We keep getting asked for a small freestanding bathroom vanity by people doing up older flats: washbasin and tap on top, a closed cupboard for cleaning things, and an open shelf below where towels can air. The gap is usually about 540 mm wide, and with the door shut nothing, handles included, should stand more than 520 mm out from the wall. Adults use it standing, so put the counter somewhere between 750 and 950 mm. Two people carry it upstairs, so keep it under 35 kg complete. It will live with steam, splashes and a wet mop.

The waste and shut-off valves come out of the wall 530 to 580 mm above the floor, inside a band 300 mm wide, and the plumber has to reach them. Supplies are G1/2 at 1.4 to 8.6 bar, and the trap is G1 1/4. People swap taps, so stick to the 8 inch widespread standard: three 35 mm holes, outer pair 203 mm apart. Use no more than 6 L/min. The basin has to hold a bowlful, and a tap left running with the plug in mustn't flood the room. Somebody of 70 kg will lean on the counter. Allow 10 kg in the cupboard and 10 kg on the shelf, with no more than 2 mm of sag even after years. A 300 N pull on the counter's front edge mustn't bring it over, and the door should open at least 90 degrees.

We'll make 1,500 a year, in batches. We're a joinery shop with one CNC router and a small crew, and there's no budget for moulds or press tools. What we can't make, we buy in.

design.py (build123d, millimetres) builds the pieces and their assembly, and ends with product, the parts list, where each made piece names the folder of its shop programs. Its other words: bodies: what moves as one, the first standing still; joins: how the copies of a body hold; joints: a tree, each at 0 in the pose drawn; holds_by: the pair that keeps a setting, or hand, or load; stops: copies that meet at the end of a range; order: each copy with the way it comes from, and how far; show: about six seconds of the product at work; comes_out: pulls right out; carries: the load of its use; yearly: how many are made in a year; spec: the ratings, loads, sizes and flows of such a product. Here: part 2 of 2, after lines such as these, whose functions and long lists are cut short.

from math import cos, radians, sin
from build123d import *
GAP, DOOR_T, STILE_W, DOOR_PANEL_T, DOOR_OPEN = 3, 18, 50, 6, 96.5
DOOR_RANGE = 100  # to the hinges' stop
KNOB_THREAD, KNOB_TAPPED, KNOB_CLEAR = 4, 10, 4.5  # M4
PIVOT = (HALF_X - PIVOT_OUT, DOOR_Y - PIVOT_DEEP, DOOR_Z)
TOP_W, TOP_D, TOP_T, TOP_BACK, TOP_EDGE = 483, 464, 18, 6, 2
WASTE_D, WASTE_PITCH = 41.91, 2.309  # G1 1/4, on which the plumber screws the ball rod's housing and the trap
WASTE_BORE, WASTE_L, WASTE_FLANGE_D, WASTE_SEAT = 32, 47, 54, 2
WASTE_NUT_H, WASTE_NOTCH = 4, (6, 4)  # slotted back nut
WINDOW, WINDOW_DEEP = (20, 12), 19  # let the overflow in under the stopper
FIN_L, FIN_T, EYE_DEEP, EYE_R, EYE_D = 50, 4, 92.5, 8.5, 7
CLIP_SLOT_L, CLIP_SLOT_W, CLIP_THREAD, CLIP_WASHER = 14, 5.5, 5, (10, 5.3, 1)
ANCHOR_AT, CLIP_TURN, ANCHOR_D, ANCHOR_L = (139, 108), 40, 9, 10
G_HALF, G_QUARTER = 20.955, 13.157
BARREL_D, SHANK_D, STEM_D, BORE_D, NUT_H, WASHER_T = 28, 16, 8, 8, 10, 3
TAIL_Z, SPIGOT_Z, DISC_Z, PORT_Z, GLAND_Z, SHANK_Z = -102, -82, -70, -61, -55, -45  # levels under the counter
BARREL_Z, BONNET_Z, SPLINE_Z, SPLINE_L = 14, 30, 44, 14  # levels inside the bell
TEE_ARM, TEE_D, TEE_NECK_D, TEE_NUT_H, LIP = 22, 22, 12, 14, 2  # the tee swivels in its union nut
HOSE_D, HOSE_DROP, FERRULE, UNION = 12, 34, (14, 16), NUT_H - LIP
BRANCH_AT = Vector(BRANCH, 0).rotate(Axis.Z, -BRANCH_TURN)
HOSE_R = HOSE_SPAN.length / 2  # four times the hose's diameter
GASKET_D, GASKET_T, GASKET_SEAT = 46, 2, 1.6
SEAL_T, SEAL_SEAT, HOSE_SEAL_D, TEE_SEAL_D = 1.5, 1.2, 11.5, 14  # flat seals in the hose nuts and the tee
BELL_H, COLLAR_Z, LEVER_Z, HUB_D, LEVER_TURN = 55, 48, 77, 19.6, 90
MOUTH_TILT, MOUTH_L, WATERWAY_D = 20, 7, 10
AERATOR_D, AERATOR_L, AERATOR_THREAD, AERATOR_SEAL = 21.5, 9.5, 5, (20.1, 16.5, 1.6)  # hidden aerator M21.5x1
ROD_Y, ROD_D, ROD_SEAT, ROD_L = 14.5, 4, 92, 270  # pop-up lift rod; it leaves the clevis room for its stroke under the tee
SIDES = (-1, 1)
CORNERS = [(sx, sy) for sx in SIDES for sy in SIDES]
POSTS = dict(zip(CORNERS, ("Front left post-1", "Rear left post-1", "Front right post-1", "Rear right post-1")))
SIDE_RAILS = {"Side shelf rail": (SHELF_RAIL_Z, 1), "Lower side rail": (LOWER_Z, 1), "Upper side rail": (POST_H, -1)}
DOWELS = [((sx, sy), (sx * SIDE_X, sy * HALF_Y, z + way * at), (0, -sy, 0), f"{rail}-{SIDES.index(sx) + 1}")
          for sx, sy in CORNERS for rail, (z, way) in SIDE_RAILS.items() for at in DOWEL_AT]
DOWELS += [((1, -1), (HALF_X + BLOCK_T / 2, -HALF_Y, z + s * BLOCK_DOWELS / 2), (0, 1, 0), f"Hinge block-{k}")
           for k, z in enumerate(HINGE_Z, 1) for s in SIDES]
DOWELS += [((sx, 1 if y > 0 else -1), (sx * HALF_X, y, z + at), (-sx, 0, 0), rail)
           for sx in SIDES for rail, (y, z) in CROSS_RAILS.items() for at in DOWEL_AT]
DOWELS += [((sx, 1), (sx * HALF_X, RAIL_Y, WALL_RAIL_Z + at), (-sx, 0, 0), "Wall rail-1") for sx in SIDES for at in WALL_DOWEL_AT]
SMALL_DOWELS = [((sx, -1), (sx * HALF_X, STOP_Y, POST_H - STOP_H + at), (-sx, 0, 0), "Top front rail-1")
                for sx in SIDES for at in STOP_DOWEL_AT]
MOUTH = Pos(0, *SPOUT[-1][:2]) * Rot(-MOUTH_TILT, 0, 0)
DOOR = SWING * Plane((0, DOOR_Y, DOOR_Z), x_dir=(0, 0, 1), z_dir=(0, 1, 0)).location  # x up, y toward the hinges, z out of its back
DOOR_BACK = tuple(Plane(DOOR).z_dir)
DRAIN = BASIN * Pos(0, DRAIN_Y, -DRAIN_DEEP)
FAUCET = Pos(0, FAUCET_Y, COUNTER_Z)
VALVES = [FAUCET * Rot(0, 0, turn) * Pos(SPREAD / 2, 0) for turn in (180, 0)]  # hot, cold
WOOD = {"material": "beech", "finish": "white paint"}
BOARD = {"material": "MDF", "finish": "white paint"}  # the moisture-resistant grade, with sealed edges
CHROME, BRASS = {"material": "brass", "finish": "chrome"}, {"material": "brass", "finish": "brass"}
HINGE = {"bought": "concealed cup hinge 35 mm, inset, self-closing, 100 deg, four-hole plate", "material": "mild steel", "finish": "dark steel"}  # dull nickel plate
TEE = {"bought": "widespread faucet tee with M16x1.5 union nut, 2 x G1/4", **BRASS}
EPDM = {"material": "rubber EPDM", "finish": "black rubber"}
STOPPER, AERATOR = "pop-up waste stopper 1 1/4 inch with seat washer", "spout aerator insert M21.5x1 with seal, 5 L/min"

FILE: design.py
TIMBER = ["Front left post", "Rear left post", "Front right post", "Rear right post", *SIDE_RAILS, "Cross rail", "Front shelf rail", "Rear shelf rail",
          "Wall rail", "Top front rail", "Sill", "Hinge block", "Corner block", "Front cap", "Left cap", "Right cap", "Rear cap", "Hinge stile", "Knob stile", "Door rail"]
NAMED_DOWELS = [(f"{name}-{k}", *row) for name, rows in (("Dowel", DOWELS), ("Small dowel", SMALL_DOWELS)) for k, row in enumerate(rows, 1)]


def made(name, stuff):
    return {"folder": name.lower().replace(" ", "_"), **stuff}

def copies(name, count):
    return [f"{name}-{k}" for k in range(1, count + 1)]


def thread(male, d, pitch, z0, z1, x=0, y=0):
    return {"male": male, "d": d, "pitch": pitch, "from": [x, y, z0], "to": [x, y, z1]}


def put(names, way, travel=60):
    return {"put": names, "from": way, "travel": travel}


def dowels(sx, way):
    return [name for name, corner, _, out, _ in NAMED_DOWELS if corner[0] == sx and out == way]


def side_steps(sx):
    """One side: the rails are pressed on the panel's edges, and a post on each end."""
    k, back = SIDES.index(sx) + 1, (0, 1, 0)
    panel = [{"put": [f"Side panel-{k}"]}, put([f"Lower side rail-{k}"], BELOW), put([f"Upper side rail-{k}"], ABOVE)]
    return [{"put": [POSTS[sx, -1]]}, put(dowels(sx, back), back), put([f"Side shelf rail-{k}", *(copies("Hinge block", 2) if sx > 0 else [])], back),
            {"group": f"panel {k}", "steps": panel}, put([f"@panel {k}"], back), put(dowels(sx, (0, -1, 0)), back), put([POSTS[sx, 1]], back)]


def valve(name, hand):
    threads = [thread(True, BARREL_D, 1.5, GLAND_Z + 3, BARREL_Z), thread(True, G_QUARTER, 1.337, SPIGOT_Z, SPIGOT_Z + NUT_H, BRANCH_AT.X, -hand * BRANCH_AT.Y),
               thread(True, G_HALF, 1.814, TAIL_Z, SPIGOT_Z - 2)]
    unit = {"bought": f"faucet side valve, {name.lower()}, ceramic disc, quarter turn, G1/2, 10 bar", **BRASS}  # its discs are ceramic, its seals rubber
    return {f"{name} valve": {**unit, "threads": threads}, f"{name} stem": unit}


ABOVE, BELOW, RIGHT, DOOR_FRONT = (0, 0, 1), (0, 0, -1), (1, 0, 0), tuple(-v for v in DOOR_BACK)
DOOR_EDGE = tuple(-Plane(DOOR).y_dir)
CAPS = {"Front cap-1": "Top front rail-1", "Left cap-1": "Upper side rail-1", "Right cap-1": "Upper side rail-2", "Rear cap-1": "Wall rail-1"}
DOOR_FRAME = ["Hinge stile-1", "Knob stile-1", *copies("Door rail", 2)]

product = {
    "name": "Bathroom vanity with quartz top, 19 inch",
    "yearly": 1500,
    "pieces": {
        **{name: made(name, WOOD) for name in TIMBER},
        **{name: made(name, BOARD) for name in ("Side panel", "Shelf", "Floor", "Door panel")},
        "Knob": {"bought": "mushroom cabinet knob 28 mm, M4, zinc die casting, dark nickel", "material": "zinc", "finish": "blackened steel",
                 "threads": [thread(False, KNOB_THREAD, 0.7, 0, KNOB_TAPPED)]},
        "Basin clip": {"bought": "undermount sink clip 20 x 2.5, slotted, 10 mm heel, zinc plated", "material": "mild steel", "finish": "zinc steel"},
        "Dowel": {"bought": "wood dowel 8 x 30, beech, fluted", "material": "beech", "finish": "beech", "grams": 1},
        "Small dowel": {"bought": "wood dowel 6 x 30, beech, fluted", "material": "beech", "finish": "beech", "grams": 0.6},
        "Nail": {"bought": "brad nail 1.2 x 40, 18 gauge, galvanised", "material": "mild steel wire", "finish": "zinc steel", "grams": 0.4},
        "Cap screw": {"bought": "WOOD 3.5x30"},
        "Cup screw": {"bought": "WOOD 3.5x16"},
        "Plate screw": {"bought": "WOOD 3.5x16"},
        "Knob screw": {"bought": "ISO7045 M4x25"},
        "Clip screw": {"bought": "ISO7045 M5x20"},
        "Clip washer": {"bought": "ISO7089 M5"},
        "Bumper": {"bought": "clear door bumper 11 x 5, self-adhesive", "material": "polyurethane", "finish": "clear", "grams": 0.4},
        "Hinge arm": {**HINGE, "grams": 48},
        "Hinge cup": {**HINGE, "grams": 19},
        "Quartz top": {"bought": "quartz composite vanity top 483 x 464 x 18, polished, oval cut-out, three faucet holes, four anchor holes", "material": "quartz composite",
                       "finish": "#d4d4dc plastic", "grams": 7300},
        "Basin": {"bought": "oval undermount basin 350 x 276, vitreous china, with overflow", "material": "ceramic",
                  "finish": "#a08c74 paint", "inside": "white plastic", "grams": 3600},  # bare fired clay below and white glaze inside

        "Anchor": {"bought": "stone anchor M5 x 10, knurled brass, for bonding", **BRASS, "threads": [thread(False, CLIP_THREAD, 0.8, 0, ANCHOR_L)]},
        "Drain flange": {"bought": "slotted basin waste G1 1/4 for a pop-up stopper", **CHROME, "threads": [thread(True, WASTE_D, WASTE_PITCH, -WASTE_L, -WINDOW_DEEP - WINDOW[1] / 2)]},
        "Waste gasket": {"bought": "flat seal 54 x 42 x 2 for G1 1/4, EPDM", **EPDM},
        "Waste nut": {"bought": "slotted back nut G1 1/4", **BRASS, "threads": [thread(False, WASTE_D, WASTE_PITCH, -WASTE_NUT_H, 0)]},
        "Stopper": {"bought": STOPPER, "material": "acetal", "finish": "light grey plastic"},
        "Stopper seal": {"bought": STOPPER, **EPDM},
        "Spout": {"bought": "widespread faucet spout, arched", **CHROME, "grams": 650, "threads": [  # a cored casting, drawn solid round its waterway
            thread(True, SHANK_D, 1.5, SHANK_Z + SEAL_SEAT, -5),
            {"male": False, "d": AERATOR_D, "pitch": 1, "from": (MOUTH * Pos(0, 0, -MOUTH_L)).position, "to": (MOUTH * Pos(0, 0, AERATOR_THREAD + 1 - MOUTH_L)).position}]},
        "Aerator": {"bought": AERATOR, "material": "pom", "finish": "grey plastic", "threads": [thread(True, AERATOR_D, 1, 0.5, AERATOR_THREAD)]},
        "Aerator seal": {"bought": AERATOR, **EPDM},
        "Lift rod": {"bought": "pop-up lift rod 4 mm with knob", **CHROME},
        "Spout washer": {"bought": "faucet mounting washer 46 x 16.5", **BRASS},
        "Spout nut": {"bought": "faucet mounting nut M16x1.5", **BRASS, "threads": [thread(False, SHANK_D, 1.5, -NUT_H, 0)]},
        "Tee": {**TEE, "threads": [thread(True, G_QUARTER, 1.337, SPIGOT_Z, SPIGOT_Z + NUT_H, s * TEE_ARM) for s in SIDES]},
        "Tee nut": {**TEE, "threads": [thread(False, SHANK_D, 1.5, LIP - TEE_NUT_H, 0)]},

        "Link hose": {"bought": "braided faucet hose DN8 x 240 with G1/4 union nuts, 10 bar", "material": "stainless steel 304", "finish": "stainless steel", "grams": 65,
                      "threads": [thread(False, G_QUARTER, 1.337, 0, UNION, s * HOSE_R) for s in SIDES]},  # a rubber hose in a steel braid, whose nuts turn
        "Tee seal": {"bought": "flat seal 14 x 10 x 1.5, EPDM", **EPDM},
        "Hose seal": {"bought": "flat seal 11.5 x 8 x 1.5 for G1/4, EPDM", **EPDM},
        "Deck gasket": {"bought": "faucet deck gasket 46 x 36 x 2, EPDM", **EPDM},
        **valve("Hot", 1), **valve("Cold", -1),
        "Valve nut": {"bought": "faucet flange nut M28x1.5", **BRASS, "threads": [thread(False, BARREL_D, 1.5, -NUT_H, 0)]},
        "Coupling nut": {"bought": "faucet supply coupling nut G1/2", **BRASS, "threads": [thread(False, G_HALF, 1.814, -UNION, 0)]},  # takes the plumber's supply pipe and its seal
        "Handle bell": {"bought": "faucet lever handle on a bell base", **CHROME, "threads": [thread(False, BARREL_D, 1.5, GASKET_SEAT, BARREL_Z + 2)]},
        "Lever": {"bought": "faucet lever handle on a bell base", **CHROME},
    },
    "bodies": {
        "frame": [],
        "door": [*DOOR_FRAME, "Door panel-1", "Knob-1", "Knob screw-1", "Bumper-1", *copies("Hinge cup", 2), *copies("Cup screw", 4)],
        "hot lever": ["Lever-1", "Hot stem-1"],
        "cold lever": ["Lever-2", "Cold stem-1"],
        "lift rod": ["Lift rod-1"],
        "stopper": ["Stopper-1", "Stopper seal-1"],
    },
    "joins": [
        *[[name, other, "glue"] for name, corner, _, _, held in NAMED_DOWELS for other in (POSTS[corner], held)],
        *[[f"Side panel-{k}", other, "glue"] for k, sx in enumerate(SIDES, 1) for other in (f"Lower side rail-{k}", f"Upper side rail-{k}", POSTS[sx, -1], POSTS[sx, 1])],
        *[["Shelf-1", other, "glue"] for other in ("Front shelf rail-1", "Rear shelf rail-1", *copies("Side shelf rail", 2))],
        *[["Floor-1", other, "glue"] for other in ("Sill-1", *copies("Cross rail", 2), *copies("Lower side rail", 2))],
        ["Sill-1", "Cross rail-1", "glue"],
        *[[f"Corner block-{k}", other, "glue"] for k, (sx, sy) in enumerate(CORNERS, 1)
          for other in (f"Lower side rail-{SIDES.index(sx) + 1}", f"Cross rail-{SIDES.index(sy) + 1}", "Floor-1")],
        *[[block, POSTS[1, -1], "glue"] for block in copies("Hinge block", 2)],
        *[[strip, under, "glue"] for strip, under in CAPS.items()],
        *[[stile, other, "glue"] for stile in DOOR_FRAME[:2] for other in DOOR_FRAME[2:]],
        *[["Door panel-1", other, "glue"] for other in DOOR_FRAME],
        ["Bumper-1", "Knob stile-1", "glue"],
        *[[anchor, "Quartz top-1", "glue"] for anchor in copies("Anchor", 4)],  # epoxy
        *[[other, "Quartz top-1", "glue"] for other in ("Basin-1", *CAPS)],  # beds of silicone, drawn without thickness
        ["Drain flange-1", "Basin-1", "glue"],  # silicone under the flange and on its thread, drawn without thickness
    ],
    "joints": [
        {"name": "door", "type": "hinge", "on": "frame", "moves": "door", "at": PIVOT, "axis": ABOVE, "range": [-DOOR_OPEN, DOOR_RANGE - DOOR_OPEN],
         "holds_by": ["Hinge cup-1", "Hinge arm-1"]},  # each hinge's own spring holds the door shut; open, it swings freely
        {"name": "hot", "type": "hinge", "on": "frame", "moves": "hot lever", "at": VALVES[0].position, "axis": ABOVE, "range": [0, LEVER_TURN], "holds_by": ["Hot stem-1", "Hot valve-1"]},
        {"name": "cold", "type": "hinge", "on": "frame", "moves": "cold lever", "at": VALVES[1].position, "axis": BELOW, "range": [0, LEVER_TURN], "holds_by": ["Cold stem-1", "Cold valve-1"]},
        {"name": "lift", "type": "slide", "on": "frame", "moves": "lift rod", "at": (FAUCET * Pos(0, ROD_Y)).position, "axis": ABOVE, "range": [0, ROD_L],
         "comes_out": True, "holds_by": "hand"},  # as sold the stopper's tail hangs free; the plumber links it to this rod by ball rod and clevis (57 of stroke)
        {"name": "stopper", "type": "slide", "on": "frame", "moves": "stopper", "at": DRAIN.position, "axis": ABOVE, "range": [0, FIN_L - 1],
         "comes_out": True, "holds_by": "hand"},  # it drops shut by its weight and lifts out by its rim; the ball rod opens it by 8
    ],
    "stops": [
        {"joint": "door", "at": -DOOR_OPEN, "between": ["Bumper-1", "Top front rail-1"]},
        {"joint": "door", "at": DOOR_RANGE - DOOR_OPEN, "between": ["Hinge cup-1", "Hinge arm-1"]},
        *[{"joint": name.lower(), "at": at, "between": [f"{name} stem-1", f"{name} valve-1"]} for name in ("Hot", "Cold") for at in (0, LEVER_TURN)],
        {"joint": "lift", "at": 0, "between": ["Lift rod-1", "Spout-1"]},
        {"joint": "stopper", "at": 0, "between": ["Stopper seal-1", "Drain flange-1"]},
    ],
    "order": [
        *side_steps(-1),
        put(dowels(-1, RIGHT), RIGHT, 80),
        put([*copies("Cross rail", 2), "Wall rail-1", "Top front rail-1"], RIGHT, 80),
        {"group": "shelf", "steps": [{"put": ["Shelf-1"]}, put(["Front shelf rail-1"], (0, -1, 0)), put(["Rear shelf rail-1"], (0, 1, 0))]},
        put(["@shelf"], RIGHT, 80),
        {"put": ["Floor-1"], "path": [(0, 0, 20), (420, 0, 0)]},
        put(["Sill-1"], ABOVE),
        put(dowels(1, (-1, 0, 0)), RIGHT),
        {"group": "right side", "steps": side_steps(1)},
        put(["@right side"], RIGHT, 80),
        *[{"put": [f"Corner block-{k}"], "path": [(-sx * 60, -sy * 60, 0), (0, 0, -100), (0, -500, 0)]} for k, (sx, sy) in enumerate(CORNERS, 1)],
        *[{"put": [f"Nail-{2 * k - 1}", f"Nail-{2 * k}"], "path": [(-sx * 50, -sy * 50, 0), (0, 0, -100), (0, -500, 0)]} for k, (sx, sy) in enumerate(CORNERS, 1)],
        put(["Front cap-1"], ABOVE),
        put(["Left cap-1", "Right cap-1"], ABOVE),
        put(["Rear cap-1", *copies("Cap screw", 6)], ABOVE),
        {"group": "door", "steps": [
            {"put": ["Door panel-1"]}, put(["Door rail-1"], BELOW), put(["Door rail-2"], ABOVE), put(["Hinge stile-1"], Plane(DOOR).y_dir), put(["Knob stile-1"], DOOR_EDGE),
            put(["Knob-1"], DOOR_FRONT), put(["Knob screw-1", "Bumper-1"], DOOR_BACK),
            *[put([f"Hinge cup-{k}", f"Hinge arm-{k}"], DOOR_BACK) for k in (1, 2)], put(copies("Cup screw", 4), DOOR_BACK)]},
        put(["@door"], (0, -1, 0), 150),
        put(copies("Plate screw", 8), (-1, 0, 0)),
        {"group": "top", "steps": [
            {"put": ["Quartz top-1"]}, put(copies("Anchor", 4), BELOW), put(["Basin-1"], BELOW), put(copies("Basin clip", 4), BELOW, 200),
            put(copies("Clip washer", 4), BELOW, 200), put(copies("Clip screw", 4), BELOW, 200),
            put(["Drain flange-1"], ABOVE, 200), put(["Waste gasket-1"], BELOW), put(["Waste nut-1"], BELOW), put(copies("Deck gasket", 3), ABOVE),
            {"group": "spout", "steps": [{"put": ["Spout-1"]}, put(["Aerator-1", "Aerator seal-1"], -Plane(MOUTH).z_dir, 30)]},
            put(["@spout"], ABOVE, 80), put(["Spout washer-1"], BELOW, 200), put(["Spout nut-1"], BELOW, 200),
            {"group": "tee", "steps": [{"put": ["Tee-1", "Tee nut-1"]}, put(["Tee seal-1"], ABOVE)]}, put(["@tee"], BELOW, 200),
            *[step for k, name in enumerate(("Hot", "Cold"), 1) for step in (
                {"group": name, "steps": [{"put": [f"{name} valve-1", f"{name} stem-1"]}, put([f"Valve nut-{k}"], ABOVE, 100)]},
                put([f"@{name}"], BELOW, 250), put([f"Handle bell-{k}", f"Lever-{k}"], ABOVE, 160),
                {"group": f"{name} hose", "steps": [{"put": [f"Link hose-{k}"]}, put([f"Hose seal-{2 * k - 1}", f"Hose seal-{2 * k}"], ABOVE)]},
                put([f"@{name} hose"], BELOW, 150))],
            put(copies("Coupling nut", 2), BELOW, 150)]},
        put(["@top"], ABOVE, 250),
        put(["Stopper-1", "Stopper seal-1"], ABOVE, 400),
        put(["Lift rod-1"], ABOVE, 400),
    ],
    "show": [
        {"move": {"door": -DOOR_OPEN}, "seconds": 1.5},
        {"move": {"hot": LEVER_TURN, "cold": LEVER_TURN}, "seconds": 1.2},
        {"move": {"hot": 0, "cold": 0}, "seconds": 1.2},
        {"move": {"door": 0}, "seconds": 1.5},
    ],
    "carries": [{"on": ["Quartz top-1"], "newtons": 750}, {"on": ["Basin-1"], "newtons": 160}, {"on": ["Floor-1"], "newtons": 120}, {"on": ["Shelf-1"], "newtons": 120}],
    "spec": {
        "size": [TOP_W, None, None],
        "mates": [["Hot valve-1", "G1/2"], ["Cold valve-1", "G1/2"], ["Drain flange-1", "G1 1/4"]],
        "flows": [{"of": "water", "bar": 8.6, "in": (place * Pos(0, 0, TAIL_Z + 4)).position, "out": (FAUCET * MOUTH * Pos(0, 0, -1)).position,
                   "open": {name: LEVER_TURN}, "shut": {name: 0}, "bore": 5} for name, place in zip(("hot", "cold"), VALVES)],
    },
}
